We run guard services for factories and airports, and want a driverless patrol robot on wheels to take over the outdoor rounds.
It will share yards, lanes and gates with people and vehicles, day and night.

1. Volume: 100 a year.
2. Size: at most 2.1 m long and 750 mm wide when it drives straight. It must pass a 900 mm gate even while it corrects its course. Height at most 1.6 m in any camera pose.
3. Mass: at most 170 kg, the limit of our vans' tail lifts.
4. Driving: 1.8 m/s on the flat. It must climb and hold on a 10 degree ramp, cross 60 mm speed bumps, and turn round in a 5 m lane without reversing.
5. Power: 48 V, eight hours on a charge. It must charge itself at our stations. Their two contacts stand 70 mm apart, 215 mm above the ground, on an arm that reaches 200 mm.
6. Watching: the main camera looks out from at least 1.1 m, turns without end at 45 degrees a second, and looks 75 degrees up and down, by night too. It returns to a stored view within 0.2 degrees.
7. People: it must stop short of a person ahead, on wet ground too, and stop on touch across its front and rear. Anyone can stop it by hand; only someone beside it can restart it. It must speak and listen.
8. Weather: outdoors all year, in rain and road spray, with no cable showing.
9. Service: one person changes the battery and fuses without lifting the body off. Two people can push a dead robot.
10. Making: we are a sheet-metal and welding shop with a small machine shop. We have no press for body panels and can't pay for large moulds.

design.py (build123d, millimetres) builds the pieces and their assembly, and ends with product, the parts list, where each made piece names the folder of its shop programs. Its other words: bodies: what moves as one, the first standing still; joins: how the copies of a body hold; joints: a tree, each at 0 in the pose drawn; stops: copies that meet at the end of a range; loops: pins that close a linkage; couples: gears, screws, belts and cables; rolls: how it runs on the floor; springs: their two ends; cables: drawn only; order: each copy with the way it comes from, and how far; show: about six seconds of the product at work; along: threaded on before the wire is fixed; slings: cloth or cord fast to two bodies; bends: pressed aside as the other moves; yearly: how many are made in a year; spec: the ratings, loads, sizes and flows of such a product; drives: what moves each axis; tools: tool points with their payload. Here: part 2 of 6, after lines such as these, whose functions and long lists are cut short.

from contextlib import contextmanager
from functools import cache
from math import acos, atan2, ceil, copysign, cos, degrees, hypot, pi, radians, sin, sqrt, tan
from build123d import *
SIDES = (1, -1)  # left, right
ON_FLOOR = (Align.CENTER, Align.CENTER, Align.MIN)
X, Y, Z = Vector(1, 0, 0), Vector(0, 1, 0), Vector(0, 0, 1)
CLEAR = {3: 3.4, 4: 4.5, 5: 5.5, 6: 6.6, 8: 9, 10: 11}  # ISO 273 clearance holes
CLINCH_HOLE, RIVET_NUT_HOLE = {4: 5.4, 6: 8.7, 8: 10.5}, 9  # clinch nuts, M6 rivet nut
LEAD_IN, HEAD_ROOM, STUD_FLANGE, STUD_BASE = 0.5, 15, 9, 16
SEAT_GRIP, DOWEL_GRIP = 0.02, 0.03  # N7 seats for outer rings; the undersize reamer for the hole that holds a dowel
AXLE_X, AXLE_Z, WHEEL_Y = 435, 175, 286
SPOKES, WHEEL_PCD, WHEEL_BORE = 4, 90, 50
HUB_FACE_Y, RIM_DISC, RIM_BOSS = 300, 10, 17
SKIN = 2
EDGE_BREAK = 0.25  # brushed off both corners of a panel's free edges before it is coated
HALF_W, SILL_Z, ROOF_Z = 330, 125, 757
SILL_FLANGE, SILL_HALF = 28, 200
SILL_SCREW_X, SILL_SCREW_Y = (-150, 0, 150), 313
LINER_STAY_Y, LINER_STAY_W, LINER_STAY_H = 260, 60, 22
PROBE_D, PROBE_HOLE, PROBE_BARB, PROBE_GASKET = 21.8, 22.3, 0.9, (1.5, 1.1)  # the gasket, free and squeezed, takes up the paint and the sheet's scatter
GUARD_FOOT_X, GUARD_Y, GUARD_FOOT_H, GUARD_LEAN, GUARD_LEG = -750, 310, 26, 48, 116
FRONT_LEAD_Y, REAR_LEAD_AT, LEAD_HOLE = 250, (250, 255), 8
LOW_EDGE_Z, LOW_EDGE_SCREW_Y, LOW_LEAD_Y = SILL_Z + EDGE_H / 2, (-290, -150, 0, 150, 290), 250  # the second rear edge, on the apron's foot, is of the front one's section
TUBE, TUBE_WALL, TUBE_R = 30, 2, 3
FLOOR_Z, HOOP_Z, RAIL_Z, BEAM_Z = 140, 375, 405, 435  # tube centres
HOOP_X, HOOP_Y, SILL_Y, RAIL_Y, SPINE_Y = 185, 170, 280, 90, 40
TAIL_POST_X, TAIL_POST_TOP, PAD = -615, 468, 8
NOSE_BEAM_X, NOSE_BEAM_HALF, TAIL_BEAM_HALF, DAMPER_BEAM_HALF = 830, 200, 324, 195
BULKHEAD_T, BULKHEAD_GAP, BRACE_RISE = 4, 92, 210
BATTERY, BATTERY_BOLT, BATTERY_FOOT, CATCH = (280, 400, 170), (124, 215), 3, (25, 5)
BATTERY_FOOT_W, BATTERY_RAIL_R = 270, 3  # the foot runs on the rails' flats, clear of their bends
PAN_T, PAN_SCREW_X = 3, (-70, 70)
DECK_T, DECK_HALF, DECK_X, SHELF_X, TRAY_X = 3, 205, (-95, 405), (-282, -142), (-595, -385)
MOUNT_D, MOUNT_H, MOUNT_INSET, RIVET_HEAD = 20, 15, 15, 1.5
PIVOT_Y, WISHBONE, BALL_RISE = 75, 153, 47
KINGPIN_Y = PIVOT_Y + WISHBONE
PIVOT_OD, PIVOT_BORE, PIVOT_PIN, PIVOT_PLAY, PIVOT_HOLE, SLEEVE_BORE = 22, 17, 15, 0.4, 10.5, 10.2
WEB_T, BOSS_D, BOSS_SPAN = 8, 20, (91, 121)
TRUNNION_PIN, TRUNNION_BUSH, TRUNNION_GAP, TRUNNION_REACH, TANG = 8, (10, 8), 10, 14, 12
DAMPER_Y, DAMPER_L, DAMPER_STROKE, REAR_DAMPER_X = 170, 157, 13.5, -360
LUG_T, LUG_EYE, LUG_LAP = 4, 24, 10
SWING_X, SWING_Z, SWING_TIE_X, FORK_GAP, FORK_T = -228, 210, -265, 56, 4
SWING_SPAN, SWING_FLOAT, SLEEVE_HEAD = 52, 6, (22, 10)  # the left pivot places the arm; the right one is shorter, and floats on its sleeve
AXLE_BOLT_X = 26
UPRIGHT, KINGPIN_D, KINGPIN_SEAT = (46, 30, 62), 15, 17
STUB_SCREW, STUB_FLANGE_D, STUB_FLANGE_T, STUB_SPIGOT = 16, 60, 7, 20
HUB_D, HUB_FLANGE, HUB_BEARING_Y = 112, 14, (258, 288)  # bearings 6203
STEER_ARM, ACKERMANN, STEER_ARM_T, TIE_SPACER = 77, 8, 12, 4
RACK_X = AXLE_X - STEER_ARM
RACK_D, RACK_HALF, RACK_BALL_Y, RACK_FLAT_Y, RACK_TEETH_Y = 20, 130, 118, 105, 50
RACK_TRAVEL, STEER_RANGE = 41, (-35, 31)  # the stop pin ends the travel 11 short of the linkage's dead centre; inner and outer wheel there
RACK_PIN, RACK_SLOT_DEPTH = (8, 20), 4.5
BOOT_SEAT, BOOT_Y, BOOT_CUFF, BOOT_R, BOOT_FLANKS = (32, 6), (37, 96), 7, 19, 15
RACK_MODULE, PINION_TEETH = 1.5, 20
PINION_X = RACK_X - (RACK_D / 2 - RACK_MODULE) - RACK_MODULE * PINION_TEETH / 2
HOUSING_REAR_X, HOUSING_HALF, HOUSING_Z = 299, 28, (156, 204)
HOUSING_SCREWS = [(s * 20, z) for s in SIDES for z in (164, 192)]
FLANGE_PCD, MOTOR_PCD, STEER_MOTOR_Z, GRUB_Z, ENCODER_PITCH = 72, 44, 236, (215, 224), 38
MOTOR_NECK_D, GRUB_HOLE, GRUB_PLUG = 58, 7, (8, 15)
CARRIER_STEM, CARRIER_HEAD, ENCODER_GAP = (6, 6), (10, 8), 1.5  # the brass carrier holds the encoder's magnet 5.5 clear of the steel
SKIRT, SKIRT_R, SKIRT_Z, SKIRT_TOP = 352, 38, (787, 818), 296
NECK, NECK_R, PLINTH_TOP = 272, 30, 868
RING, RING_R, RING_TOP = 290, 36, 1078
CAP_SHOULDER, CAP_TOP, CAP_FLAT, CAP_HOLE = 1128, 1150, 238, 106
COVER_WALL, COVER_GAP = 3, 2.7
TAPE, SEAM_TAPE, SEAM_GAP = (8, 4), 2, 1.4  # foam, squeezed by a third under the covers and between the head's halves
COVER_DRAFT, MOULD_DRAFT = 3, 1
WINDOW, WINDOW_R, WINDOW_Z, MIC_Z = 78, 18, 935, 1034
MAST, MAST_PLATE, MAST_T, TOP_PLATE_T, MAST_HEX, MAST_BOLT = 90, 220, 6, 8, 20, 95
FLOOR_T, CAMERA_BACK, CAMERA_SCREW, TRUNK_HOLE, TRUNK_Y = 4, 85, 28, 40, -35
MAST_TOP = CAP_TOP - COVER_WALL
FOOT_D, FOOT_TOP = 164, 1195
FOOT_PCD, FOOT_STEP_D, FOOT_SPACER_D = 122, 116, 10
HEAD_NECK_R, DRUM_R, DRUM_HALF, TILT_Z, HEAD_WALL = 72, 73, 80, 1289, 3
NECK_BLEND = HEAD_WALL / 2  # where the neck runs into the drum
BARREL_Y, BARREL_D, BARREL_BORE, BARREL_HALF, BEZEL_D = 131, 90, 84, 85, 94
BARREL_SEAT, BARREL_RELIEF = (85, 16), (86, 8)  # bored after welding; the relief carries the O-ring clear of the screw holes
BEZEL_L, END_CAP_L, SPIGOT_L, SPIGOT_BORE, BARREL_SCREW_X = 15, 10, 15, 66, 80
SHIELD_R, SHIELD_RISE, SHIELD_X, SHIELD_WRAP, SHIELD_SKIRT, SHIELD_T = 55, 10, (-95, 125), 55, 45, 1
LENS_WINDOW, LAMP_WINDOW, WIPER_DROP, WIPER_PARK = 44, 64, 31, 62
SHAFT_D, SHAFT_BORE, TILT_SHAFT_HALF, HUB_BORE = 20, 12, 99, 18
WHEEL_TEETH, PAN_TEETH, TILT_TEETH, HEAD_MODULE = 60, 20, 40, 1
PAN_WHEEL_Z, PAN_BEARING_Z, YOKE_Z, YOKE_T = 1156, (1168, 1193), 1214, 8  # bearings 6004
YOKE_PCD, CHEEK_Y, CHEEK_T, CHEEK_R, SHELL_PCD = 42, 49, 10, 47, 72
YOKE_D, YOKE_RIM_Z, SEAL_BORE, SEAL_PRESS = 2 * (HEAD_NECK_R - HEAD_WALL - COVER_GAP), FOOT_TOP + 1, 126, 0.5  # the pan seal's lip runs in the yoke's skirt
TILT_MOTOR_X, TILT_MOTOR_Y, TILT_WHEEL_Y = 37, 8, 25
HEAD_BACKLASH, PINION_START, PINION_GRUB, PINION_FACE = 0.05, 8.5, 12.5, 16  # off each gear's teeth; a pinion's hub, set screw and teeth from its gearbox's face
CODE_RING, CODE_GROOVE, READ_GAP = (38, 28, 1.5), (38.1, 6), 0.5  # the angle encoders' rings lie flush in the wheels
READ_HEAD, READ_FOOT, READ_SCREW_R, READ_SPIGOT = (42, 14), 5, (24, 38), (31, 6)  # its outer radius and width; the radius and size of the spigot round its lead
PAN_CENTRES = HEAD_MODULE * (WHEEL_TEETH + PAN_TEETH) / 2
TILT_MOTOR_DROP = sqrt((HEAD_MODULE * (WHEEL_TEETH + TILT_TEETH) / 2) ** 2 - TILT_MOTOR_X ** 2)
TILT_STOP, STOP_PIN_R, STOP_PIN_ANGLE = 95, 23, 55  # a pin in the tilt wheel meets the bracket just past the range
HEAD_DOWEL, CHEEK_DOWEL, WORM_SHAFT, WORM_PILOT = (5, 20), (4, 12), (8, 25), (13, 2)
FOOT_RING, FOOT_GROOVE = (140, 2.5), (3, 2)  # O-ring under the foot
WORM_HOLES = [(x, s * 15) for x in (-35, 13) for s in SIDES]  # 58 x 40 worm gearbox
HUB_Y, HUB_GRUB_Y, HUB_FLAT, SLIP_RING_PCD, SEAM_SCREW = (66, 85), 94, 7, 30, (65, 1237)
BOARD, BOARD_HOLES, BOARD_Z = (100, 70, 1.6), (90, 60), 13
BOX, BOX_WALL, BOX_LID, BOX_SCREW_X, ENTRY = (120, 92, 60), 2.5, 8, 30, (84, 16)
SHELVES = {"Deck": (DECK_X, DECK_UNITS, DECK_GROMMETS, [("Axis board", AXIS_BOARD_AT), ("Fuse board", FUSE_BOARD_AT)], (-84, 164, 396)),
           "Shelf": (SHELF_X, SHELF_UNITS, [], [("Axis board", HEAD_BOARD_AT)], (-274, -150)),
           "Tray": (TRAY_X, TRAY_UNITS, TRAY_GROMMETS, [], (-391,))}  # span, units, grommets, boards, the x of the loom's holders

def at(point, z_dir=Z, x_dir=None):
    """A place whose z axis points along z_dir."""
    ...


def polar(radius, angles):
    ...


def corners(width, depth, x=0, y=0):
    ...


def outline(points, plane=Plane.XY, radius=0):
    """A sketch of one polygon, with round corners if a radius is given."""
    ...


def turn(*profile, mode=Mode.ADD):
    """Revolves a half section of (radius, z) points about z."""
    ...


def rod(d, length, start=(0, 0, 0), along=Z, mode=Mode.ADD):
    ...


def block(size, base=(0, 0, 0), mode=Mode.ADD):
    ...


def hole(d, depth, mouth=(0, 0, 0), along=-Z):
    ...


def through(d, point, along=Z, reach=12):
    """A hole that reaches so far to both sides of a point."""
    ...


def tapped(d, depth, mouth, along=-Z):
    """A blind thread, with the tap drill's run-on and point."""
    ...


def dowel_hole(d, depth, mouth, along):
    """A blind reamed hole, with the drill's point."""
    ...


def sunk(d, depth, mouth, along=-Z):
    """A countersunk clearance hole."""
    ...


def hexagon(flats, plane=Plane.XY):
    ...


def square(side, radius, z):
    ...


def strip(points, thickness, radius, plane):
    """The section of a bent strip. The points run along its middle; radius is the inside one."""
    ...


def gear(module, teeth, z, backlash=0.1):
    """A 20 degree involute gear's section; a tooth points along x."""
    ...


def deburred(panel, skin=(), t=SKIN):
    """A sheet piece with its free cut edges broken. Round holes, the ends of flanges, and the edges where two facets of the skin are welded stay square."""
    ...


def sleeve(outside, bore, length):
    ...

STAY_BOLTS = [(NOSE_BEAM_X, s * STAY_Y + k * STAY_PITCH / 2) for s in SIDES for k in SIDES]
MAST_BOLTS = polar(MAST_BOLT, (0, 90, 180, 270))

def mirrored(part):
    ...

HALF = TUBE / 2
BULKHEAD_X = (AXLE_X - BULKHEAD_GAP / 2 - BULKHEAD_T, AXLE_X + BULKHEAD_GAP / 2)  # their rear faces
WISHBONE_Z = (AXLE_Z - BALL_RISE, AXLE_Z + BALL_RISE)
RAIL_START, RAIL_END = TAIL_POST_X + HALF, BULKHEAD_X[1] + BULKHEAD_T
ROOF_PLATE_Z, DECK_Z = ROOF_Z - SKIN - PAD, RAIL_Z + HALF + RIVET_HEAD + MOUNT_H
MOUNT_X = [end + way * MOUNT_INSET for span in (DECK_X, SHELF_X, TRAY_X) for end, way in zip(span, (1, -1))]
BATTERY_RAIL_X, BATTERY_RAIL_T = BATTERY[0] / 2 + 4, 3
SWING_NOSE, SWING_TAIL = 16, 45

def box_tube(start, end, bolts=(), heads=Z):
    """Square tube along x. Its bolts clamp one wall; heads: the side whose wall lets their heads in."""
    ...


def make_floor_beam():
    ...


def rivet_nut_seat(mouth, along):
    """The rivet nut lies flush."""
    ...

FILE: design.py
def make_rear_floor_beam():
    with BuildPart() as beam:
        add(make_floor_beam())
        for s in SIDES:
            rivet_nut_seat((s * LINER_STAY_Y, 0, HALF), -Z)
    return beam.part


def make_sill_rail():
    with BuildPart() as rail:
        add(box_tube(HALF - HOOP_X, HOOP_X - HALF))
        for x in PAN_SCREW_X:
            rivet_nut_seat((x, 0, -HALF), Z)
    return rail.part


def make_hoop_post():
    return box_tube(FLOOR_Z + HALF, HOOP_Z - HALF)


def make_hoop_beam():
    return box_tube(-HOOP_Y - HALF, HOOP_Y + HALF)


def make_top_rail():
    with BuildPart() as rail:
        add(box_tube(RAIL_START, RAIL_END))
        for x in MOUNT_X:
            hole(RIVET_NUT_HOLE, HALF, (x, 0, HALF))
    return rail.part


def make_damper_beam():
    return box_tube(-DAMPER_BEAM_HALF, DAMPER_BEAM_HALF)


def make_spine():
    return box_tube(HOOP_X + HALF, NOSE_BEAM_X - HALF)


def make_brace():
    length = BRACE_RISE * sqrt(2)
    with BuildPart() as brace:
        add(box_tube(-TUBE, length + TUBE))
        split(bisect_by=Plane(origin=(0, 0, 0), z_dir=(1, 0, 1)))
        split(bisect_by=Plane(origin=(length, 0, 0), z_dir=(-1, 0, 1)))
    return brace.part


def make_nose_beam():
    return box_tube(-NOSE_BEAM_HALF, NOSE_BEAM_HALF, [y for _, y in STAY_BOLTS], heads=-Z)


def make_tail_post():
    return box_tube(FLOOR_Z - HALF, TAIL_POST_TOP)


def make_tail_stub():
    return box_tube(GUARD_FOOT_X + HALF, TAIL_POST_X - HALF)


def make_tail_beam():
    with BuildPart() as beam:
        add(box_tube(-TAIL_BEAM_HALF, TAIL_BEAM_HALF, (-GUARD_Y, GUARD_Y), heads=-Z))
        through(LEAD_HOLE, (LOW_LEAD_Y, 0, LOW_EDGE_Z - FLOOR_Z), Y, TUBE)  # for the lower rear edge's lead
    return beam.part


def make_roof_post():
    return box_tube(RAIL_Z + HALF, ROOF_PLATE_Z)


def make_battery_rail():
    mid = BATTERY_RAIL_T / 2
    with BuildPart() as rail:
        extrude(strip([(TUBE, mid), (mid, mid), (mid, TUBE)], BATTERY_RAIL_T, BATTERY_RAIL_R, Plane.YZ), amount=SILL_Y + HALF, both=True)
        for s in SIDES:
            through(CLEAR[8], (s * BATTERY_BOLT[1], BATTERY_RAIL_X - BATTERY_BOLT[0], 0))
    return rail.part


def make_battery_catch():
    """Spans the rails; the battery's far foot slides under it."""
    with BuildPart() as bar:
        Box(2 * (BATTERY_RAIL_X - BATTERY_RAIL_T), *CATCH)
    return bar.part


def make_bulkhead():
    """x is the robot's y, and y its height. The two are welded in with four pivot sleeves bolted between them."""
    notch, ear, top = SPINE_Y + HALF + 0.2, PIVOT_Y + 18, RAIL_Z - HALF
    half = [(notch, FLOOR_Z + HALF), (notch, WISHBONE_Z[0] - 16), (ear, WISHBONE_Z[0] - 16), (ear, WISHBONE_Z[1] + 28), (RAIL_Y + HALF, top - 90), (RAIL_Y + HALF, top)]
    with BuildPart() as plate:
        extrude(outline(half + [(-x, y) for x, y in reversed(half)], radius=2), amount=BULKHEAD_T, dir=Z)
        with BuildSketch():
            with Locations((0, 272)):
                RectangleRounded(100, 110, 25)
        extrude(amount=BULKHEAD_T, mode=Mode.SUBTRACT)
        for s in SIDES:
            for z in WISHBONE_Z:
                through(PIVOT_HOLE, (s * PIVOT_Y, z, 0))
        for y, z in HOUSING_SCREWS:
            through(CLEAR[6], (y, z, 0))
    return plate.part


def make_roof_plate():
    with BuildPart() as plate:
        extrude(square(MAST_PLATE, 6, 0), amount=PAD)
        through(150, (0, 0, 0))
        for x, y in MAST_BOLTS:
            through(CLEAR[8], (x, y, 0))
    return plate.part


def make_post_cap():
    with BuildPart() as cap:
        extrude(square(TUBE, TUBE_R, 0), amount=PAD)
        through(8, (0, 0, 0))
    return cap.part


def make_lug():
    """Its foot lies along x; the damper's bolt passes at y = LUG_EYE."""
    with BuildPart() as lug:
        with BuildSketch():
            Rectangle(TUBE, LUG_EYE, align=(Align.CENTER, Align.MIN))
            with Locations((0, LUG_EYE)):
                Circle(HALF)
                Circle(8.3 / 2, mode=Mode.SUBTRACT)
        extrude(amount=LUG_T)
    return lug.part


def bent_fork():
    back, side = -HOOP_X - HALF - SWING_X - FORK_T / 2, (FORK_GAP + FORK_T) / 2
    with BuildPart() as fork:
        extrude(strip([(-18, side), (back, side), (back, -side), (-18, -side)], FORK_T, FORK_T, Plane.XY), amount=18, both=True)
    return fork.part


def make_fork():
    """On the swing arm's pivot; +y is outward. The holes of both forks are cut in line after welding."""
    with BuildPart() as fork:
        add(bent_fork())
        hole(PIVOT_HOLE, FORK_GAP, along=-Y)
        hole(SLEEVE_HEAD[0], FORK_GAP, along=Y)
    return fork.part


def cut_belly_pan():
    with BuildPart() as pan:
        with BuildSketch():
            RectangleRounded(2 * SILL_HALF, 2 * (HALF_W - 4), 10)
        extrude(amount=PAN_T)
        for s in SIDES:
            for x in PAN_SCREW_X:
                through(7.5, (x, s * SILL_Y, 0))
            for x in SILL_SCREW_X:
                through(7.5, (x, s * SILL_SCREW_Y, 0))
    return pan.part


def make_belly_pan():
    return deburred(cut_belly_pan(), t=PAN_T)


def unit_screws(x, y, width, depth, *_):
    """A large unit takes four screws, a small one two."""
    points = corners(width, depth, x, y)
    return points if width * depth > 8000 else points[::3]


def shelf(span, units, grommets, boards, holders):
    edge = DECK_HALF - DECK_T / 2
    with BuildPart() as part:
        extrude(strip([(-edge, -22), (-edge, DECK_T / 2), (edge, DECK_T / 2), (edge, -22)], DECK_T, 4, Plane.YZ.offset(span[0])), amount=span[1] - span[0], dir=X)
        for x, y in corners(span[1] - span[0] - 2 * MOUNT_INSET, 2 * RAIL_Y, sum(span) / 2):
            through(CLEAR[6], (x, y, 0))
        for x, y in (point for unit in units.values() for point in unit_screws(*unit)):
            through(CLEAR[4], (x, y, 0))
        for x, y in [(x + s * BOX_SCREW_X, y) for _, (x, y) in boards for s in SIDES] + [(x, 0) for x in holders]:
            through(CLEAR[4], (x, y, 0))
        for x, y in grommets:
            through(30, (x, y, 0))
    return part.part


def make_deck():
    return shelf(*SHELVES["Deck"])


def make_shelf():
    return shelf(*SHELVES["Shelf"])


def make_tray():
    return shelf(*SHELVES["Tray"])


def bare_board():
    with BuildPart() as board:
        block(BOARD)
        for x, y in corners(*BOARD_HOLES):
            through(3.2, (x, y, 0))
    return board.part


def make_axis_board():
    return bare_board()


def make_fuse_board():
    return bare_board()


# ---------------------------------------------------------------- suspension and hubs

BUSH_FLANGE, STUB_FACE_Y, REAR_HUB_Y, SHAFT_END_Y = 1, KINGPIN_Y + UPRIGHT[1] / 2, 256, 320
WHEEL_BOLTS = polar(WHEEL_PCD / 2, [360 * (k + 0.5) / SPOKES for k in range(SPOKES)])
STUB_SCREWS = corners(2 * STUB_SCREW, 2 * STUB_SCREW)
BALL_W, BALL_D = 16, 12  # M12 rod ends
KINGPIN_CLIP_Z = -UPRIGHT[2] / 2 - BUSH_FLANGE - 1.15


def pivot_tube(gap):
    half, r, bore = (gap - PIVOT_PLAY) / 2 - BUSH_FLANGE, PIVOT_OD / 2, PIVOT_BORE / 2
    with BuildPart() as tube:
        turn((bore + LEAD_IN, -half), (r, -half), (r, half), (bore + LEAD_IN, half), (bore, half - LEAD_IN), (bore, LEAD_IN - half))
    return tube.part


def make_wishbone_tube():
    return pivot_tube(BULKHEAD_GAP)


def make_swing_tube():
    return pivot_tube(SWING_SPAN)


def make_short_swing_tube():
    return pivot_tube(SWING_SPAN - SWING_FLOAT)


def make_wishbone_sleeve():
    """Clamped between the bulkheads by the pivot screw; the bushes turn on it."""
    half, r, bore = BULKHEAD_GAP / 2, PIVOT_PIN / 2 - 0.02, SLEEVE_BORE / 2
    with BuildPart() as tube:
        turn((bore, -half), (r - 0.3, -half), (r, 0.3 - half), (r, half - 0.3), (r - 0.3, half), (bore, half))
    return tube.part


def make_swing_sleeve():
    """The pivot screw clamps it to the fork's inner ear, at z = 0. Its head slides in the outer ear, so the fork's gap has no part in the end play."""
    r, bore, head, top = PIVOT_PIN / 2 - 0.02, SLEEVE_BORE / 2, SLEEVE_HEAD[0] / 2 - 0.03, SWING_SPAN + SLEEVE_HEAD[1]
    with BuildPart() as tube:
        turn((bore, 0), (r - 0.3, 0), (r, 0.3), (r, SWING_SPAN), (head - LEAD_IN, SWING_SPAN), (head, SWING_SPAN + LEAD_IN), (head, top), (bore, top))
    return tube.part


def make_wishbone_web():
    """From the pivot tube outward along y, with a notch for the boss."""
    tip, notch = BOSS_SPAN[1] - 6, BOSS_D / 2
    half = [(30, PIVOT_OD / 2), (25, tip), (notch, tip), (notch, BOSS_SPAN[0])]
    with BuildPart() as web:
        extrude(outline(half + [(-x, y) for x, y in reversed(half)]), amount=WEB_T / 2, both=True)
    return web.part


def make_wishbone_boss():
    return sleeve(BOSS_D, BALL_D, BOSS_SPAN[1] - BOSS_SPAN[0])


def make_wishbone_fork():
    """Takes the boss's place in the sprung upper wishbone, and bears the corner's weight on the kingpin's tang. z = 0 on the pin, which lies along x."""
    with BuildPart() as fork:
        block((BOSS_D, BOSS_D, WISHBONE - BOSS_SPAN[0] + BOSS_D / 2), (0, 0, BOSS_SPAN[0] - WISHBONE))
        block((TRUNNION_GAP, BOSS_D, 2 * TRUNNION_REACH), (0, 0, -TRUNNION_REACH), Mode.SUBTRACT)
        through(TRUNNION_PIN, (0, 0, 0), X)
    return fork.part


def make_swing_arm():
    with BuildPart() as arm:
        add(box_tube(-AXLE_X - SWING_TAIL, SWING_X + SWING_NOSE, [s * AXLE_BOLT_X - AXLE_X for s in SIDES]))
        through(PIVOT_OD, (SWING_X, 0, 0), Y, TUBE)
    return arm.part


def make_swing_tie():
    return box_tube(HALF - DAMPER_Y, DAMPER_Y - HALF)


def upright_outlines():
    """The upright's block, and the block with its steering arm."""
    (length, width, _), tip = UPRIGHT, -STEER_ARM - 12
    with BuildSketch() as body:
        RectangleRounded(length, width, 3)
    with BuildSketch() as arm:
        Polygon((tip, -ACKERMANN - 12), (tip + 24, -ACKERMANN - 12), (length / 2, -width / 2 - 3), (length / 2, width / 2), (-length / 2 - 6, width / 2), (tip, 10 - ACKERMANN), align=None)
        fillet(arm.vertices().group_by(Axis.X)[0], 10)
    return body.sketch, arm.sketch


def make_upright():
    """On the kingpin at axle height; y points to the wheel. Turned over, it serves the right side."""
    (length, width, height), (body, arm) = UPRIGHT, upright_outlines()
    with BuildPart() as upright:
        extrude(body, amount=height / 2, both=True)
        extrude(arm, amount=STEER_ARM_T / 2, both=True)
        through(KINGPIN_SEAT, (0, 0, 0), Z, height)
        through(10.1, (-STEER_ARM, -ACKERMANN, 0))
        hole(STUB_SPIGOT, 4.5, (0, width / 2, 0), -Y)
        for x, z in STUB_SCREWS:
            tapped(6, 15, (x, width / 2, z), -Y)
    return upright.part


def make_kingpin():
    """The upright lifts it by its collar. The rod end at its foot only guides it."""
    r, seat, collar, shoulder_z, flat = KINGPIN_D / 2 - 0.02, BALL_D / 2, UPRIGHT[2] / 2 + BUSH_FLANGE, BALL_W / 2 - BALL_RISE, TRUNNION_GAP / 2 - 0.05
    top, end, groove = BALL_RISE + BOSS_D / 2, shoulder_z - BALL_W - 16, (KINGPIN_CLIP_Z - 0.05, KINGPIN_CLIP_Z + 1.05)  # DIN 471 for a 15 shaft
    with BuildPart() as pin:
        turn((0, end), (seat - 1.2, end), (seat, end + 1.2), (seat, shoulder_z), (r - 0.3, shoulder_z), (r, shoulder_z + 0.3), (r, groove[0]), (7.15, groove[0]), (7.15, groove[1]),
             (r, groove[1]), (r, collar), (11, collar), (11, top - 1), (10, top), (0, top))
        for s in SIDES:
            side = [(flat, BALL_RISE - TANG), (KINGPIN_D, BALL_RISE - TANG), (KINGPIN_D, top), (flat - LEAD_IN, top), (flat, top - LEAD_IN)]
            extrude(outline([(s * x, z) for x, z in side], Plane.XZ), amount=KINGPIN_D, both=True, mode=Mode.SUBTRACT)
        through(TRUNNION_BUSH[0], (0, 0, BALL_RISE), X)
    return pin.part


def make_stub_axle():
    """z = 0 on the upright's face."""
    shoulder_z, seat_end, end = HUB_BEARING_Y[0] - STUB_FACE_Y, HUB_FACE_Y - 1 - STUB_FACE_Y, SHAFT_END_Y - STUB_FACE_Y
    spigot = STUB_SPIGOT / 2 - 0.02
    with BuildPart() as stub:
        turn((0, -4), (spigot - LEAD_IN, -4), (spigot, LEAD_IN - 4), (spigot, 0), (STUB_FLANGE_D / 2, 0), (STUB_FLANGE_D / 2, STUB_FLANGE_T), (11.5, STUB_FLANGE_T), (11.5, shoulder_z),
             (8.5, shoulder_z), (8.5, seat_end - LEAD_IN), (8, seat_end), (6, seat_end), (6, end - 1.2), (4.8, end), (0, end))
        for x, y in STUB_SCREWS:
            through(CLEAR[6], (x, y, 0), Z, STUB_FLANGE_T)
    return stub.part


def make_front_hub():
    face, outer, spigot = HUB_FACE_Y - HUB_BEARING_Y[0], HUB_BEARING_Y[1] - HUB_BEARING_Y[0], WHEEL_BORE / 2 - 0.05
    seat = (40 - SEAT_GRIP) / 2
    with BuildPart() as hub:
        turn((20.5, 0), (26, 0), (26, face - HUB_FLANGE), (HUB_D / 2, face - HUB_FLANGE), (HUB_D / 2, face), (spigot, face), (spigot, face + 5.5), (spigot - LEAD_IN, face + 6), (20.5, face + 6),
             (seat, face + 5.5), (seat, outer), (17.5, outer), (17.5, 12), (seat, 12), (seat, LEAD_IN))
        for x, y in WHEEL_BOLTS:
            through(10, (x, y, face), Z, HUB_FLANGE)
    return hub.part


def make_hub_spacer():
    return sleeve(22, 17.5, HUB_BEARING_Y[1] - HUB_BEARING_Y[0] - 12)


def make_rear_hub():
    face, spigot = HUB_FACE_Y - REAR_HUB_Y, WHEEL_BORE / 2 - 0.05
    with BuildPart() as hub:
        turn((10.5, 0), (20, 0), (20, face - HUB_FLANGE), (HUB_D / 2, face - HUB_FLANGE), (HUB_D / 2, face), (spigot, face), (spigot, face + 5.5), (spigot - LEAD_IN, face + 6), (20, face + 6), (20, face),
             (10, face), (10, LEAD_IN))
        block((12.8, 6, face), (6.4, 0, 0), Mode.SUBTRACT)  # DIN 6885 keyway for a 20 shaft
        for x, y in WHEEL_BOLTS:
            through(10, (x, y, face), Z, HUB_FLANGE)
    return hub.part


# ---------------------------------------------------------------- steering gear

PINION_Z = (HOUSING_Z[0] + 10, HOUSING_Z[1] - 9)  # the teeth; bearing 6001 below, 6005 above
FLANGE_T, DIAGONALS, RACK_BUSH = 7, (45, 135, 225, 315), (26, 17)
TIE_ROD = KINGPIN_Y - ACKERMANN - RACK_BALL_Y
TIE_SLEEVE, TIE_HEX = TIE_ROD - 64, 16
FLANGE_SCREWS, RACK_BUSH_Y = polar(FLANGE_PCD / 2, (36, 144, 216, 324)), HOUSING_HALF + BOOT_SEAT[1]
RACK_SLOT = (2 * RACK_TRAVEL + RACK_PIN[0] + 0.1, RACK_PIN[0] + 0.1)


def turned_rack():
    r = RACK_D / 2 - 0.02
    with BuildPart() as bar:
        turn((0, -RACK_HALF), (r - 1, -RACK_HALF), (r, 1 - RACK_HALF), (r, RACK_HALF - 1), (r - 1, RACK_HALF), (0, RACK_HALF))
    return bar.part


def make_rack():
    """Along z; its teeth face -x, and its flats -y. The stop pin runs in the slot in its back, which keeps it from rolling and ends its travel."""
    r, step, slope = RACK_D / 2, pi * RACK_MODULE, tan(radians(20))
    width = lambda depth: step / 4 + 0.05 + (RACK_MODULE - depth) * slope
    depth, count = 2.25 * RACK_MODULE, int(RACK_TEETH_Y / step)
    with BuildPart() as rack:
        add(turned_rack())
        with BuildSketch(at((r - RACK_SLOT_DEPTH, 0, 0), X, Z)):
            SlotOverall(*RACK_SLOT)
        extrude(amount=RACK_SLOT_DEPTH, mode=Mode.SUBTRACT)
        with BuildSketch(Plane.XZ):
            with GridLocations(0, step, 1, 2 * count + 1):
                Polygon((-r, -width(0)), (depth - r, -width(depth)), (depth - r, width(depth)), (-r, width(0)), align=None)
        extrude(amount=r, both=True, mode=Mode.SUBTRACT)
        for s in SIDES:
            with Locations((0, -r - STEER_ARM_T / 2, s * (RACK_FLAT_Y + 20))):
                Box(2 * RACK_D, RACK_D, 40, mode=Mode.SUBTRACT)
            through(10, (0, 0, s * RACK_BALL_Y), Y)
    return rack.part


def make_steering_pinion():
    foot, top = HOUSING_Z[0], STEER_MOTOR_Z - 6
    with BuildPart() as pinion:
        turn((0, foot), (5.5, foot), (6, foot + LEAD_IN), (6, foot + 8), (8, foot + 8), (8, PINION_Z[0]), (12.5, PINION_Z[0]), (12.5, top - LEAD_IN), (12, top), (0, top))
        extrude(gear(RACK_MODULE, PINION_TEETH, PINION_Z[0]), amount=PINION_Z[1] - PINION_Z[0])
        hole(12, 28, (0, 0, top))  # the coupling for the gear motor's shaft
        for z in GRUB_Z:
            hole(6, 13, (0, 0, z), -X)
        hole(CARRIER_STEM[0] + 0.1, CARRIER_STEM[1] + 0.5, (0, 0, foot), Z)
    return pinion.part


def make_rack_housing():
    """On the pinion's axis."""
    (low, high), rear, front, rack = HOUSING_Z, HOUSING_REAR_X - PINION_X, BULKHEAD_X[0] - PINION_X, RACK_X - PINION_X
    with BuildPart() as housing:
        block((front - rear, 2 * HOUSING_HALF, high - low), ((front + rear) / 2, 0, low))
        rod(BOOT_SEAT[0], 2 * RACK_BUSH_Y, (rack, -RACK_BUSH_Y, AXLE_Z), Y)
        turn((0, low), (14 - SEAT_GRIP / 2, low), (14 - SEAT_GRIP / 2, low + 8.5), (17.5, low + 8.5), (17.5, PINION_Z[1]), (23.5 - SEAT_GRIP / 2, PINION_Z[1]), (23.5 - SEAT_GRIP / 2, high - LEAD_IN), (24, high), (0, high), mode=Mode.SUBTRACT)
        through(RACK_BUSH[0], (rack, 0, AXLE_Z), Y, RACK_BUSH_Y)  # one bore for both bushes
        hole(RACK_PIN[0] - DOWEL_GRIP, front - rack, (front, 0, AXLE_Z), -X)
        for s in SIDES:
            tapped(3, 6, (0, s * ENCODER_PITCH / 2, low), Z)
        for x, y in FLANGE_SCREWS:
            tapped(5, 11, (x, y, high))
        for y, z in HOUSING_SCREWS:
            tapped(6, 12, (front, y, z), -X)
    return housing.part


def make_motor_flange():
    """Centred by the pinion's upper bearing, whose outer ring it holds down. Its bore is packed with grease, and both its faces take sealant."""
    height = STEER_MOTOR_Z - HOUSING_Z[1]
    with BuildPart() as flange:
        turn((24, 0), (42, 0), (42, FLANGE_T), (MOTOR_NECK_D / 2, FLANGE_T), (MOTOR_NECK_D / 2, height), (16, height), (16, 4), (21, 4), (21, 3), (23.5, 3), (23.5, LEAD_IN))
        for z in GRUB_Z:
            hole(GRUB_HOLE, MOTOR_NECK_D, (0, 0, z - HOUSING_Z[1]), -X)  # for the coupling's set screws; rubber plugs close them
        for x, y in FLANGE_SCREWS:
            through(CLEAR[5], (x, y, 0), Z, FLANGE_T)
        for x, y in polar(MOTOR_PCD / 2, DIAGONALS):
            hole(CLEAR[5], height, (x, y, 0), Z)
            hole(9.5, height - 8, (x, y, 0), Z)
    return flange.part


def make_tie_rod():
    with BuildPart() as tie:
        extrude(hexagon(TIE_HEX), amount=TIE_SLEEVE)
        hole(10, TIE_SLEEVE, along=Z)
    return tie.part


# ---------------------------------------------------------------- turret, on its own axis

DRAFT = tan(radians(COVER_DRAFT))
MAST_POSTS = corners(2 * MAST, 2 * MAST)
LOWER_POST_L, UPPER_POST_L = PLINTH_TOP - COVER_WALL - ROOF_Z - MAST_T, MAST_TOP - TOP_PLATE_T - PLINTH_TOP - FLOOR_T
FOOT_SCREWS, FOOT_DOWELS, SLIP_RING_SCREWS = polar(FOOT_PCD / 2, (80, 200, 320)), polar(FOOT_PCD / 2, (140, 290)), polar(SLIP_RING_PCD / 2, (45, 165, 285))
PAN_MOTOR = Pos(*polar(PAN_CENTRES, [45])[0], MAST_TOP - TOP_PLATE_T) * Rot(0, 0, 135)
PAN_READ_HEAD = Pos(0, 0, MAST_TOP) * Rot(0, 0, 225)
CAMERA_FEET = [(CAMERA_BACK - 17, s * 13) for s in SIDES]
QUADRANTS = [Rot(0, 0, a) for a in (0, 90, 180, 270)]


def round_off(part, heights, radius):
    fillet([e for e in part.edges() if any(abs(e.position_at(0).Z - z) + abs(e.position_at(1).Z - z) < 0.01 for z in heights)], radius)


def plinth_body(wall):
    """The plinth's outside, or with a wall the room within."""
    foot, low, high, top = ROOF_Z + COVER_GAP - 4 * wall, SKIRT_Z[0] - 0.35 * wall, SKIRT_Z[1] - wall, PLINTH_TOP - wall
    rise = (PLINTH_TOP - SKIRT_Z[1]) / 2
    with BuildPart() as body:
        loft([square(SKIRT - 2 * wall + 2 * DRAFT * (ROOF_Z - foot), SKIRT_R - wall, foot), square(SKIRT - 2 * wall - 2 * DRAFT * (low - ROOF_Z), SKIRT_R - wall, low),
              square(SKIRT_TOP - 0.9 * wall, NECK_R - wall / 2, high)], ruled=True)
        round_off(body, (low, high), 7 - wall)
        extrude(square(NECK - 2 * wall + 2 * DRAFT * (rise + wall), NECK_R - wall, high), amount=top - high, taper=COVER_DRAFT)
        round_off(body, [top], 6 - wall)
    return body.part


def make_plinth():
    with BuildPart() as plinth:
        add(plinth_body(0))
        add(plinth_body(COVER_WALL), mode=Mode.SUBTRACT)
        through(TRUNK_HOLE, (0, 0, PLINTH_TOP))
        for x, y in MAST_POSTS:
            through(16.5, (x, y, PLINTH_TOP))  # for a spacer, which takes the posts' clamping force
        for quadrant in QUADRANTS:  # room for the tips of the camera brackets' screws
            for x, y in CAMERA_FEET:
                through(7, (quadrant * Pos(x, y, PLINTH_TOP)).position)
    return plinth.part


def cap_body(wall):
    foot, shoulder_z, top = RING_TOP + COVER_GAP - 4 * wall, CAP_SHOULDER - 0.35 * wall, CAP_TOP - wall
    side = lambda z: NECK - 2 * wall + 2 * DRAFT * ((RING_TOP + CAP_SHOULDER) / 2 - z)
    with BuildPart() as body:
        loft([square(side(foot), NECK_R - wall, foot), square(side(shoulder_z), NECK_R - wall, shoulder_z), square(CAP_FLAT - wall, NECK_R - 6 - wall / 2, top)], ruled=True)
        round_off(body, (shoulder_z, top), 7 - wall)
    return body.part


def make_cap():
    with BuildPart() as cap:
        add(cap_body(0))
        add(cap_body(COVER_WALL), mode=Mode.SUBTRACT)
        through(CAP_HOLE, (0, 0, CAP_TOP))
        for d, points in ((FOOT_SPACER_D + 0.5, FOOT_SCREWS), (7, FOOT_DOWELS), (16.5, MAST_POSTS)):  # spacers take the screws' clamping force
            for x, y in points:
                through(d, (x, y, CAP_TOP))
    return cap.part


def cut_camera_ring():
    with BuildPart() as ring:
        extrude(square(RING, RING_R, PLINTH_TOP), amount=RING_TOP - PLINTH_TOP)
        extrude(square(RING - 2 * SKIN, RING_R - SKIN, PLINTH_TOP), amount=RING_TOP - PLINTH_TOP, mode=Mode.SUBTRACT)
        block((20, 0.4, RING_TOP), (-RING / 2, 70, 0), Mode.SUBTRACT)  # the welded seam
        for quadrant in QUADRANTS:
            with BuildSketch(quadrant * at((RING / 2, 0, WINDOW_Z), X)):
                RectangleRounded(WINDOW, WINDOW, WINDOW_R)
            extrude(amount=-SKIN, mode=Mode.SUBTRACT)
        through(PROBE_HOLE, (RING / 2, 0, MIC_Z), X)
    return ring.part


def make_camera_ring():
    return deburred(cut_camera_ring())


def make_ring_floor():
    with BuildPart() as floor:
        extrude(square(RING - 2 * SKIN - 0.1, RING_R - SKIN, 0), amount=FLOOR_T)
        through(TRUNK_HOLE, (0, 0, 0))
        for x, y in MAST_POSTS:
            through(CLEAR[8], (x, y, 0))
        for quadrant in QUADRANTS:
            for x, y in CAMERA_FEET:
                through(4, (quadrant * Pos(x, y)).position)
    return floor.part


def make_ring_rim():
    with BuildPart() as rim:
        extrude(square(RING - 2 * SKIN - 0.1, RING_R - SKIN, 0), amount=FLOOR_T)
        extrude(square(RING - 40, 20, 0), amount=FLOOR_T, mode=Mode.SUBTRACT)
    return rim.part


def make_camera_bezel():
    with BuildPart() as bezel:
        extrude(square(WINDOW + 16, WINDOW_R + 4, 0), amount=3)
        through(26, (0, 0, 0))
    return bezel.part


def make_camera_bracket():
    """Stands on the ring's floor, with its back at the camera's."""
    height = WINDOW_Z - PLINTH_TOP - FLOOR_T
    with BuildPart() as bracket:
        extrude(strip([(CAMERA_BACK - 27, SKIN / 2), (CAMERA_BACK - SKIN / 2, SKIN / 2), (CAMERA_BACK - SKIN / 2, height + 22)], SKIN, SKIN, Plane.XZ), amount=22, both=True)
        through(12, (CAMERA_BACK, 0, height), X)
        for s in SIDES:
            through(CLEAR[3], (CAMERA_BACK, s * CAMERA_SCREW / 2, height + s * CAMERA_SCREW / 2), X)
        for x, y in CAMERA_FEET:
            through(CLEAR[4], (x, y, 0))
    return bracket.part


def make_mast_base():
    with BuildPart() as plate:
        extrude(square(MAST_PLATE, 15, 0), amount=MAST_T)
        through(TRUNK_HOLE, (0, TRUNK_Y, 0))
        for x, y in MAST_BOLTS:
            through(CLINCH_HOLE[8], (x, y, 0))
        for x, y in MAST_POSTS:
            sunk(8, MAST_T, (x, y, 0), Z)
    return plate.part


def mast_post(length):
    with BuildPart() as post:
        extrude(hexagon(MAST_HEX), amount=length)
        tapped(8, 20, (0, 0, 0), Z)
        tapped(8, 20, (0, 0, length))
    return post.part


def make_lower_post():
    return mast_post(LOWER_POST_L)


def make_upper_post():
    return mast_post(UPPER_POST_L)


def read_head_seat(place):
    for d, r in (READ_SPIGOT[::-1], *((3, r) for r in READ_SCREW_R)):
        through(d, (place * Pos(r, 0)).position, Plane(place).z_dir)


def drilled_mast_top():
    with BuildPart() as plate:
        extrude(square(MAST_PLATE, 15, 0), amount=TOP_PLATE_T)
        through(23, (0, 0, 0))
        read_head_seat(Pos(0, 0, TOP_PLATE_T - MAST_TOP) * PAN_READ_HEAD)
        for x, y in WORM_HOLES:
            point = (PAN_MOTOR * Pos(x, y)).position
            sunk(4, TOP_PLATE_T, (point.X, point.Y, TOP_PLATE_T))
        for d, points in ((CLEAR[8], MAST_POSTS), (CLEAR[5], FOOT_SCREWS), (3, SLIP_RING_SCREWS)):
            for x, y in points:
                through(d, (x, y, 0))
    return plate.part

def make_mast_top():
    """The gearbox's pilot and the foot's dowels set the pan gears' centres; their holes are reamed in one set-up."""
    with BuildPart() as plate:
        add(drilled_mast_top())
        through(WORM_PILOT[0], (PAN_MOTOR.position.X, PAN_MOTOR.position.Y, 0))
        for x, y in FOOT_DOWELS:
            through(HEAD_DOWEL[0] - DOWEL_GRIP, (x, y, 0))
    return plate.part


# ---------------------------------------------------------------- pan-tilt head; it looks along x

WHEEL_FACE, WHEEL_L, KEY = 8, 12, (10, 4, 4)  # key DIN 6885 A 4 x 4 x 10, tight (P9) in shaft and wheel
CLIP_GROOVE, CLIP_T = (19, 1.3), 1.2  # DIN 471 for a 20 shaft
YOKE_TOP, YOKE_SCREWS = YOKE_Z + YOKE_T, polar(YOKE_PCD / 2, (45, 135, 225, 315))
CHEEK_SCREWS, CHEEK_DOWELS = corners(40, 2 * CHEEK_Y + CHEEK_T), corners(20, 2 * CHEEK_Y + CHEEK_T)
SHELL_SCREWS = polar(SHELL_PCD / 2, (90, 210, 330))
BRACKET_T, BRACKET_X, BRACKET_STOCK = 8, (-44, 57), 1
BRACKET_SCREWS, BRACKET_DOWELS = ([(x, TILT_MOTOR_Y + BRACKET_T / 2) for x in xs] for xs in ((-34, 43), (-26, 51)))
TILT_READ_HEAD = at((0, TILT_MOTOR_Y + BRACKET_T, TILT_Z), Y, -X)
TILT_MOTOR = at((TILT_MOTOR_X, TILT_MOTOR_Y, TILT_Z - TILT_MOTOR_DROP), Y, X)
STOP_PIN_AT, = polar(STOP_PIN_R, [-STOP_PIN_ANGLE])
TILT_CLIPS = (-CHEEK_Y - CHEEK_T - CLIP_T, TILT_WHEEL_Y - CLIP_T, TILT_WHEEL_Y + WHEEL_L, CHEEK_Y + CHEEK_T)
TILT_AXIS, SHELL_PARTING = Vector(0, 0, TILT_Z), Plane(origin=Y * (SEAM_GAP / 2), z_dir=Y)
TILT_WIRE_Y = -36
BARREL_SCREWS = polar(1, (0, 120, 240))
BARREL_RING, O_RING_Z, O_RING_GROOVE = (81, 2), -11.2, (81.9, 2.65)
CAMERA_EAR, LAMP_FLOOR, GLASS_T, GLASS_LAP, LIGHT_SENSOR_RISE = 28, 8, 3, 3, 30


def turned_foot():
    lower, upper = PAN_BEARING_Z
    r, lip, seat = FOOT_D / 2, FOOT_STEP_D / 2, (42 - SEAT_GRIP) / 2
    with BuildPart() as foot:
        turn((54, CAP_TOP), (r - LEAD_IN, CAP_TOP), (r, CAP_TOP + LEAD_IN), (r, FOOT_TOP - 2), (r - 2, FOOT_TOP), (lip, FOOT_TOP),
             (lip, upper + 11), (lip - 1, upper + 12), (21.5, upper + 12), (seat, upper + 11.5), (seat, upper), (18.5, upper), (18.5, lower + 12), (seat, lower + 12), (seat, lower + LEAD_IN),
             (21.5, lower), (54, lower))
    return foot.part


def make_head_foot():
    with BuildPart() as foot:
        add(turned_foot())
        add(sleeve(sum(FOOT_RING) + FOOT_GROOVE[0], sum(FOOT_RING) - FOOT_GROOVE[0], FOOT_GROOVE[1]).moved(Pos(0, 0, CAP_TOP)), mode=Mode.SUBTRACT)
        for x, y in FOOT_SCREWS:  # blind, so that no water passes
            tapped(5, 16, (x, y, CAP_TOP), Z)
        for x, y in FOOT_DOWELS:
            dowel_hole(HEAD_DOWEL[0], 12, (x, y, CAP_TOP), Z)
    return foot.part


def clip_groove(z):
    """The points of a circlip's groove, going up the shaft."""
    slack = (CLIP_GROOVE[1] - CLIP_T) / 2
    return [(SHAFT_D / 2, z - slack), (CLIP_GROOVE[0] / 2, z - slack), (CLIP_GROOVE[0] / 2, z + CLIP_T + slack), (SHAFT_D / 2, z + CLIP_T + slack)]


def keyway(z):
    with BuildSketch(at((SHAFT_D / 2 - 2.5, 0, z), X, Z)) as seat:
        SlotOverall(*KEY[:2])
    extrude(seat.sketch, amount=4, mode=Mode.SUBTRACT)


def make_pan_shaft():
    r, end, shoulder_z = SHAFT_D / 2, PAN_WHEEL_Z - 4, PAN_BEARING_Z[1] + 12
    with BuildPart() as shaft:
        turn((SHAFT_BORE / 2, end + 1), (SHAFT_BORE / 2 + 1, end), (r - LEAD_IN, end), (r, end + LEAD_IN), *clip_groove(PAN_WHEEL_Z - CLIP_T), (r, shoulder_z), (13, shoulder_z), (13, YOKE_Z - 7), (28, YOKE_Z - 7),
             (28, YOKE_Z), (11.98, YOKE_Z), (11.98, YOKE_Z + 3.5), (11.48, YOKE_Z + 4), (SHAFT_BORE / 2, YOKE_Z + 4))
        keyway(PAN_WHEEL_Z + WHEEL_L / 2)
        for x, y in YOKE_SCREWS:
            through(5, (x, y, YOKE_Z))
    return shaft.part


def make_pan_spacer():
    return sleeve(25, 20.5, PAN_BEARING_Z[1] - PAN_BEARING_Z[0] - 12)


def make_head_wheel():
    with BuildPart() as wheel:
        extrude(gear(HEAD_MODULE, WHEEL_TEETH, 0, HEAD_BACKLASH), amount=WHEEL_FACE)
        rod(26, WHEEL_L)
        hole(SHAFT_D, WHEEL_L, along=Z)
        block((SHAFT_D / 2 + 1.8, KEY[1], WHEEL_L), (SHAFT_D / 4 + 0.9, 0, 0), Mode.SUBTRACT)
        add(sleeve(CODE_GROOVE[0], CODE_GROOVE[0] - 2 * CODE_GROOVE[1], CODE_RING[2]), mode=Mode.SUBTRACT)
        through(HEAD_DOWEL[0] - DOWEL_GRIP, (*STOP_PIN_AT, 0))  # for the stop pin, which pan leaves out
    return wheel.part


def head_pinion(teeth):
    """z = 0 is the gearbox's face."""
    bore, start, top = WORM_SHAFT[0] / 2, PINION_START, PINION_FACE + WHEEL_FACE + 2
    with BuildPart() as pinion:
        extrude(gear(HEAD_MODULE, teeth, PINION_FACE, HEAD_BACKLASH), amount=top - PINION_FACE)
        rod(17, PINION_FACE - start, (0, 0, start))
        turn((0, start), (bore + LEAD_IN, start), (bore, start + LEAD_IN), (bore, top), (0, top), mode=Mode.SUBTRACT)
        hole(4, 10, (0, 0, PINION_GRUB), X)
    return pinion.part


def make_pan_pinion():
    return head_pinion(PAN_TEETH)


def make_tilt_pinion():
    return head_pinion(TILT_TEETH)


def make_yoke():
    """Closes the head below. Its skirt is bored in one set-up with the shaft's pilot, and hard anodised, as the pan seal's running face."""
    r, bore, rim = YOKE_D / 2, SEAL_BORE / 2, YOKE_RIM_Z - YOKE_Z
    with BuildPart() as yoke:
        turn((7, 4.5), (12, 4.5), (12, LEAD_IN), (12 + LEAD_IN, 0), (bore, 0), (bore, rim + 1.5), (bore + 1, rim), (r, rim), (r, YOKE_T), (7, YOKE_T))
        for x, y in YOKE_SCREWS:
            sunk(5, YOKE_T, (x, y, YOKE_T))
        for d, points in ((CLEAR[5], CHEEK_SCREWS), (CHEEK_DOWEL[0] - DOWEL_GRIP, CHEEK_DOWELS + BRACKET_DOWELS), (CLEAR[4], BRACKET_SCREWS)):
            for x, y in points:
                through(d, (x, y, 0))
    return yoke.part


def make_cheek():
    """About the tilt axis; y is up and z outward."""
    drop, knee, foot, seat = TILT_Z - YOKE_TOP, 38, 28, (32 - SEAT_GRIP) / 2
    with BuildPart() as plate:
        with BuildSketch():
            with BuildLine():
                Polyline((-CHEEK_R, 0), (-CHEEK_R, -knee), (-foot, -drop), (foot, -drop), (CHEEK_R, -knee), (CHEEK_R, 0))
                ThreePointArc((CHEEK_R, 0), (0, CHEEK_R), (-CHEEK_R, 0))
            make_face()
        extrude(amount=CHEEK_T)
        turn((0, 0), (14.5, 0), (14.5, CHEEK_T - 7), (seat, CHEEK_T - 7), (seat, CHEEK_T - LEAD_IN), (seat + LEAD_IN, CHEEK_T), (0, CHEEK_T), mode=Mode.SUBTRACT)  # bearing 6804
        for x, y in SHELL_SCREWS:
            through(4, (x, y, 0))
        for s in SIDES:
            tapped(5, 12, (s * CHEEK_SCREWS[0][0], -drop, CHEEK_T / 2), Y)
            dowel_hole(CHEEK_DOWEL[0], 8, (s * CHEEK_DOWELS[0][0], -drop, CHEEK_T / 2), Y)
    return plate.part


def cut_tilt_bracket():
    """With stock on its foot. Its top and the floor of its notch are the tilt's stops; the shaft passes between them."""
    (rear, front), foot, low = BRACKET_X, YOKE_TOP - BRACKET_STOCK, TILT_Z - 12
    top, notch = (TILT_Z + STOP_PIN_R * sin(radians(STOP_PIN_ANGLE + s * TILT_STOP)) - HEAD_DOWEL[0] / 2 for s in SIDES)
    edge = [(rear, foot), (front, foot), (front, low), (24, low), (24, notch), (12, notch), (12, low), (-14, low), (-14, top), (rear, top)]
    with BuildPart() as blank:
        extrude(outline(edge, Plane.XZ.offset(-TILT_MOTOR_Y), BRACKET_STOCK), amount=BRACKET_T, dir=Y)
    return blank.part


def make_tilt_bracket():
    """The gearbox's pilot and the two dowels in its milled foot set the tilt gears' centres."""
    with BuildPart() as bracket:
        add(cut_tilt_bracket())
        split(bisect_by=Plane.XY.offset(YOKE_TOP))
        through(WORM_PILOT[0], TILT_MOTOR.position, Y)
        read_head_seat(TILT_READ_HEAD)
        for x, y in WORM_HOLES:
            sunk(4, BRACKET_T, (TILT_MOTOR * Pos(x, y, BRACKET_T)).position, -Y)
        for x, y in BRACKET_SCREWS:
            tapped(4, 10, (x, y, YOKE_TOP), Z)
        for x, y in BRACKET_DOWELS:
            dowel_hole(CHEEK_DOWEL[0], 8, (x, y, YOKE_TOP), Z)
    return bracket.part


def make_tilt_shaft():
    r, end, slim, step = SHAFT_D / 2, TILT_SHAFT_HALF, HUB_BORE / 2 - 0.02, HUB_Y[0]
    with BuildPart() as shaft:
        turn((SHAFT_BORE / 2, -end), (slim - LEAD_IN, -end), (slim, LEAD_IN - end), (slim, -step), (r - LEAD_IN, -step), (r, LEAD_IN - step), *(p for z in TILT_CLIPS for p in clip_groove(z)),
             (r, step - LEAD_IN), (r - LEAD_IN, step), (slim, step), (slim, end - LEAD_IN), (slim - LEAD_IN, end), (SHAFT_BORE / 2, end))
        keyway(TILT_WHEEL_Y + WHEEL_L / 2)
        hole(9, r + 1, (0, 0, TILT_WIRE_Y), X)
        for s in SIDES:
            block((4, SHAFT_D, HUB_FLAT), (-HUB_BORE / 2 - 1, 0, s * HUB_GRUB_Y - HUB_FLAT / 2), Mode.SUBTRACT)  # flats for the hubs' set screws
    return shaft.part


def flared(d, length, start, along=Y, draft=MOULD_DRAFT, mode=Mode.ADD):
    """A boss or a pocket that widens along its length by the mould's draft."""
    with Locations(at(start, along)):
        Cone(d / 2, d / 2 + length * tan(radians(draft)), length, align=ON_FLOOR, mode=mode)


def head_shell_body(wall):
    """The left half's outside, or with a wall the room within."""
    with BuildPart() as body:
        with BuildSketch(at(TILT_AXIS, Y)):
            Circle(DRUM_R - wall)
        extrude(amount=DRUM_HALF - wall, taper=MOULD_DRAFT)
        fillet(body.edges().group_by(Axis.Y)[-1], 5 - wall)
        rod(2 * (HEAD_NECK_R - wall), TILT_Z - FOOT_TOP + 20 * wall, TILT_AXIS, -Z)
        split(bisect_by=SHELL_PARTING)
        fillet(body.edges().filter_by(GeomType.BSPLINE), NECK_BLEND + wall)
    return body.part


def head_shell_pockets():
    """For the seal and the screws' heads, sunk from outside."""
    with BuildPart() as pockets:
        flared(46.6, 7, TILT_AXIS + Y * (DRUM_HALF - 7), draft=0.6)  # lip seal 30 x 47 x 7
        for x, z in SHELL_SCREWS:
            flared(8.5, DRUM_HALF - CHEEK_Y - CHEEK_T - 4, TILT_AXIS + Vector(x, CHEEK_Y + CHEEK_T + 4, z))
        for s, floor in zip(SIDES, (7, 11)):
            flared(6.5, 36, (s * SEAM_SCREW[0], floor, SEAM_SCREW[1]))
    return pockets.part


def make_head_shell():
    """The left half; turned about, it is the right one too."""
    outer = head_shell_body(0)
    with BuildPart() as shell:
        add(outer)
        add(head_shell_body(HEAD_WALL), mode=Mode.SUBTRACT)
        flared(53, 8, TILT_AXIS + Y * (DRUM_HALF - 9))
        through(34, TILT_AXIS + Y * DRUM_HALF, Y)
        for x, z in SHELL_SCREWS:
            seat = TILT_AXIS + Vector(x, CHEEK_Y + CHEEK_T, z)
            flared(13, DRUM_HALF - CHEEK_Y - CHEEK_T - 1, seat)
            flared(CLEAR[4], 5, seat + Y * 4.5, -Y, mode=Mode.SUBTRACT)
        for s in SIDES:
            flared(10.5, 40, (s * SEAM_SCREW[0], 0, SEAM_SCREW[1]))
        add(outer, mode=Mode.INTERSECT)
        for s, d in zip(SIDES, (CLEAR[3], 2.2)):
            rod(7, SEAM_GAP, (s * SEAM_SCREW[0], 0.02, SEAM_SCREW[1]), Y)  # the lands meet, and set the tape's squeeze
            flared(d, 12, (s * SEAM_SCREW[0], 12, SEAM_SCREW[1]), -Y, 0.6, Mode.SUBTRACT)
        add(head_shell_pockets(), mode=Mode.SUBTRACT)
        split(bisect_by=Plane(origin=Z * (FOOT_TOP + 1), z_dir=Z - Y * tan(radians(MOULD_DRAFT))))
    return shell.part


def make_barrel():
    """Along z; x is up, and the hub enters at +y."""
    (seat, seat_l), (relief, relief_l), ramp = BARREL_SEAT, BARREL_RELIEF, LEAD_IN / tan(radians(30))
    end = [(BARREL_BORE, seat_l), (seat, seat_l), (seat, relief_l + ramp), (relief, relief_l), (relief, ramp), (relief + 2 * LEAD_IN, 0), (BARREL_D, 0)]  # diameter, depth
    with BuildPart() as barrel:
        turn(*((d / 2, s * (BARREL_HALF - depth)) for s in SIDES for d, depth in end[::s]))
        hole(36.1, BARREL_D, along=Y)
        for s in SIDES:
            for x, y in BARREL_SCREWS:
                hole(CLEAR[3], BARREL_D, (0, 0, s * BARREL_SCREW_X), (x, y, 0))
    return barrel.part


def make_barrel_hub():
    step, end = HUB_Y[1] - HUB_Y[0], TILT_SHAFT_HALF - HUB_Y[0]
    with BuildPart() as hub:
        turn((HUB_BORE / 2, 0.3), (HUB_BORE / 2 + 0.3, 0), (14, 0), (15, 2), (15, step), (18, step), (18, end - LEAD_IN), (17.5, end), (HUB_BORE / 2, end))
        hole(5, 20, (0, 0, HUB_GRUB_Y - HUB_Y[0]), -X)
    return hub.part


def barrel_end(length, floor, *inside):
    """Adds an end of a barrel: a spigot with an O-ring groove, three blind radial threads outside it, and a hollow up to floor."""
    r, fit, groove, land, step = BEZEL_D / 2, BARREL_SEAT[0] / 2 - 0.05, O_RING_GROOVE[0] / 2, BARREL_RELIEF[0] / 2 - 0.1, 0.5 - BARREL_RELIEF[1]
    low, high = (O_RING_Z + s * O_RING_GROOVE[1] / 2 for s in (-1, 1))
    turn((SPIGOT_BORE / 2, -SPIGOT_L), (fit - LEAD_IN, -SPIGOT_L), (fit, LEAD_IN - SPIGOT_L), (fit, low), (groove, low), (groove, high), (fit, high), (fit, step - LEAD_IN), (land, step), (land, 0),
         (r, 0), (r, length - 2), (r - 2, length), *inside, (SPIGOT_BORE / 2, floor))
    for x, y in BARREL_SCREWS:
        tapped(3, 6.7, Vector(x, y) * land + Z * (BARREL_SCREW_X - BARREL_HALF), (-x, -y, 0))


def glazed(window, floor):
    return [(window / 2 + GLASS_LAP + 0.2, BEZEL_L), (window / 2 + GLASS_LAP + 0.2, BEZEL_L - GLASS_T), (window / 2, BEZEL_L - GLASS_T), (window / 2, floor)]


def make_lens_bezel():
    with BuildPart() as bezel:
        barrel_end(BEZEL_L, 5, *glazed(LENS_WINDOW, 5))
        hole(6, 12, (-WIPER_DROP, 0, BEZEL_L))
        hole(12, SPIGOT_L + 5, (-WIPER_DROP, 0, -SPIGOT_L), Z)  # room for the wiper's motor
        hole(5.1, 10, (LIGHT_SENSOR_RISE, 0, BEZEL_L))
        for s in SIDES:
            tapped(3, 6, (0, s * CAMERA_EAR, 5), Z)
    return bezel.part


def make_lamp_bezel():
    with BuildPart() as bezel:
        barrel_end(BEZEL_L, LAMP_FLOOR, *glazed(LAMP_WINDOW, LAMP_FLOOR))
    return bezel.part


def make_end_cap():
    with BuildPart() as cap:
        barrel_end(END_CAP_L, END_CAP_L - 4, (0, END_CAP_L), (0, END_CAP_L - 4))
    return cap.part


@cache
def cut_left_shield():
    """About the barrel's middle."""
    rear, front = SHIELD_X
    with BuildPart() as shield:
        with BuildSketch(Plane.XY.offset(SHIELD_RISE)):
            with Locations((rear, SHIELD_R)):
                Rectangle(front - rear, SHIELD_T, align=(Align.MIN, Align.MIN))
        revolve(axis=Axis((0, 0, SHIELD_RISE), X), revolution_arc=90 + SHIELD_WRAP)
        skirt = [(rear, SHIELD_RISE), (rear, SHIELD_RISE - SHIELD_SKIRT), (20, SHIELD_RISE - SHIELD_SKIRT), (front, SHIELD_RISE - 2 * EDGE_BREAK), (front, SHIELD_RISE)]
        extrude(outline(skirt, Plane.XZ.offset(-SHIELD_R)), amount=SHIELD_T, dir=Y)
        for s in SIDES:
            through(CLEAR[3], (s * BARREL_SCREW_X, 0, SHIELD_RISE + SHIELD_R))
    return shield.part


def make_left_shield():
    return deburred(cut_left_shield(), t=SHIELD_T)


def cut_right_shield():
    return mirrored(cut_left_shield())


def make_right_shield():
    return deburred(cut_right_shield(), t=SHIELD_T)


# ---------------------------------------------------------------- standard parts

SOCKET = {3: 2.5, 4: 3, 5: 4, 6: 5, 8: 6, 10: 8}
FLATS = {3: 5.5, 4: 7, 6: 10, 8: 13, 10: 16, 12: 18, 16: 22}


def shank(d, length, top=0):
    lead = 0.1 * d
    return [(0, -length), (d / 2 - lead, -length), (d / 2, lead - length), (d / 2, top)]


@cache
def make_cap_screw(d, length):
    head = {3: 5.5, 4: 7, 5: 8.5, 6: 10, 8: 13, 10: 16}[d] / 2
    with BuildPart() as screw:
        turn(*shank(d, length), (head, 0), (head, d), (0, d))
        extrude(hexagon(SOCKET[d], Plane.XY.offset(d)), amount=-0.55 * d, mode=Mode.SUBTRACT)
    return screw.part


@cache
def make_button_screw(d, length):
    head, high = {3: 5.7, 4: 7.6, 5: 9.5, 6: 10.5, 8: 14}[d] / 2, 0.55 * d
    with BuildPart() as screw:
        turn(*shank(d, length), (head, 0), (head, 0.15 * high), (0.8 * head, 0.65 * high), (0.45 * head, high), (0, high))
        extrude(hexagon(0.63 * d, Plane.XY.offset(high)), amount=-0.35 * d, mode=Mode.SUBTRACT)
    return screw.part


@cache
def make_sunk_screw(d, length):
    with BuildPart() as screw:
        turn(*shank(d, length, -0.62 * d), (1.12 * d, 0), (0, 0))
        extrude(hexagon(0.63 * d), amount=-0.35 * d, mode=Mode.SUBTRACT)
    return screw.part


@cache
def make_set_screw(d, length):
    with BuildPart() as screw:
        turn(*shank(d, length), (0, 0))
        extrude(hexagon(d / 2), amount=-0.4 * d, mode=Mode.SUBTRACT)
    return screw.part


@cache
def make_tapping_screw(length):
    with BuildPart() as screw:
        turn((0, -length), (0.3, -length), (1.45, 2.3 - length), (1.45, 0), (2.75, 0), (2.75, 1.4), (1.8, 2.4), (0, 2.4))
    return screw.part


@cache
def make_shoulder_screw(d, length):
    """ISO 7379; z = 0 at the shoulder's end."""
    size, threaded, head, high, key = {8: (6, 11, 13, 5.5, 4)}[d]
    with BuildPart() as screw:
        turn(*shank(size, threaded), (d / 2 - 0.02, 0), (d / 2 - 0.02, length), (head / 2, length), (head / 2, length + high), (0, length + high))
        extrude(hexagon(key, Plane.XY.offset(length + high)), amount=-0.6 * high, mode=Mode.SUBTRACT)
    return screw.part


@cache
def make_nut(d, height, insert=0, flange=0):
    with BuildPart() as nut:
        extrude(hexagon(FLATS[d]), amount=height)
        if insert:
            rod(0.9 * FLATS[d], height + insert)
        if flange:
            rod(flange, 1.5)
        through(d, (0, 0, 0), Z, 20)
    return nut.part


def make_lock_nut(d):
    return make_nut(d, *{4: (3.2, 1.8), 6: (5.2, 1.8), 8: (6.8, 2.4), 10: (8.4, 3), 12: (10.8, 3.6)}[d])


make_ring = cache(sleeve)


@cache
def make_bearing(bore, outside, width, inner_rim):
    """The inner ring, and the outer with its balls and seals."""
    with BuildPart() as outer:
        land = outside / 2 - (inner_rim - bore) / 2
        turn((inner_rim / 2 + 0.1, 0.3), (land, 0.3), (land, 0), (outside / 2, 0), (outside / 2, width), (land, width), (land, width - 0.3), (inner_rim / 2 + 0.1, width - 0.3))
    return sleeve(inner_rim, bore, width), outer.part


@cache
def make_flanged_bush(bore, flange):
    with BuildPart() as bush:
        turn((bore / 2, -11), (bore / 2 + 0.6, -11), (bore / 2 + 1, -10.2), (bore / 2 + 1, 0), (flange / 2, 0), (flange / 2, BUSH_FLANGE), (bore / 2, BUSH_FLANGE))
    return bush.part
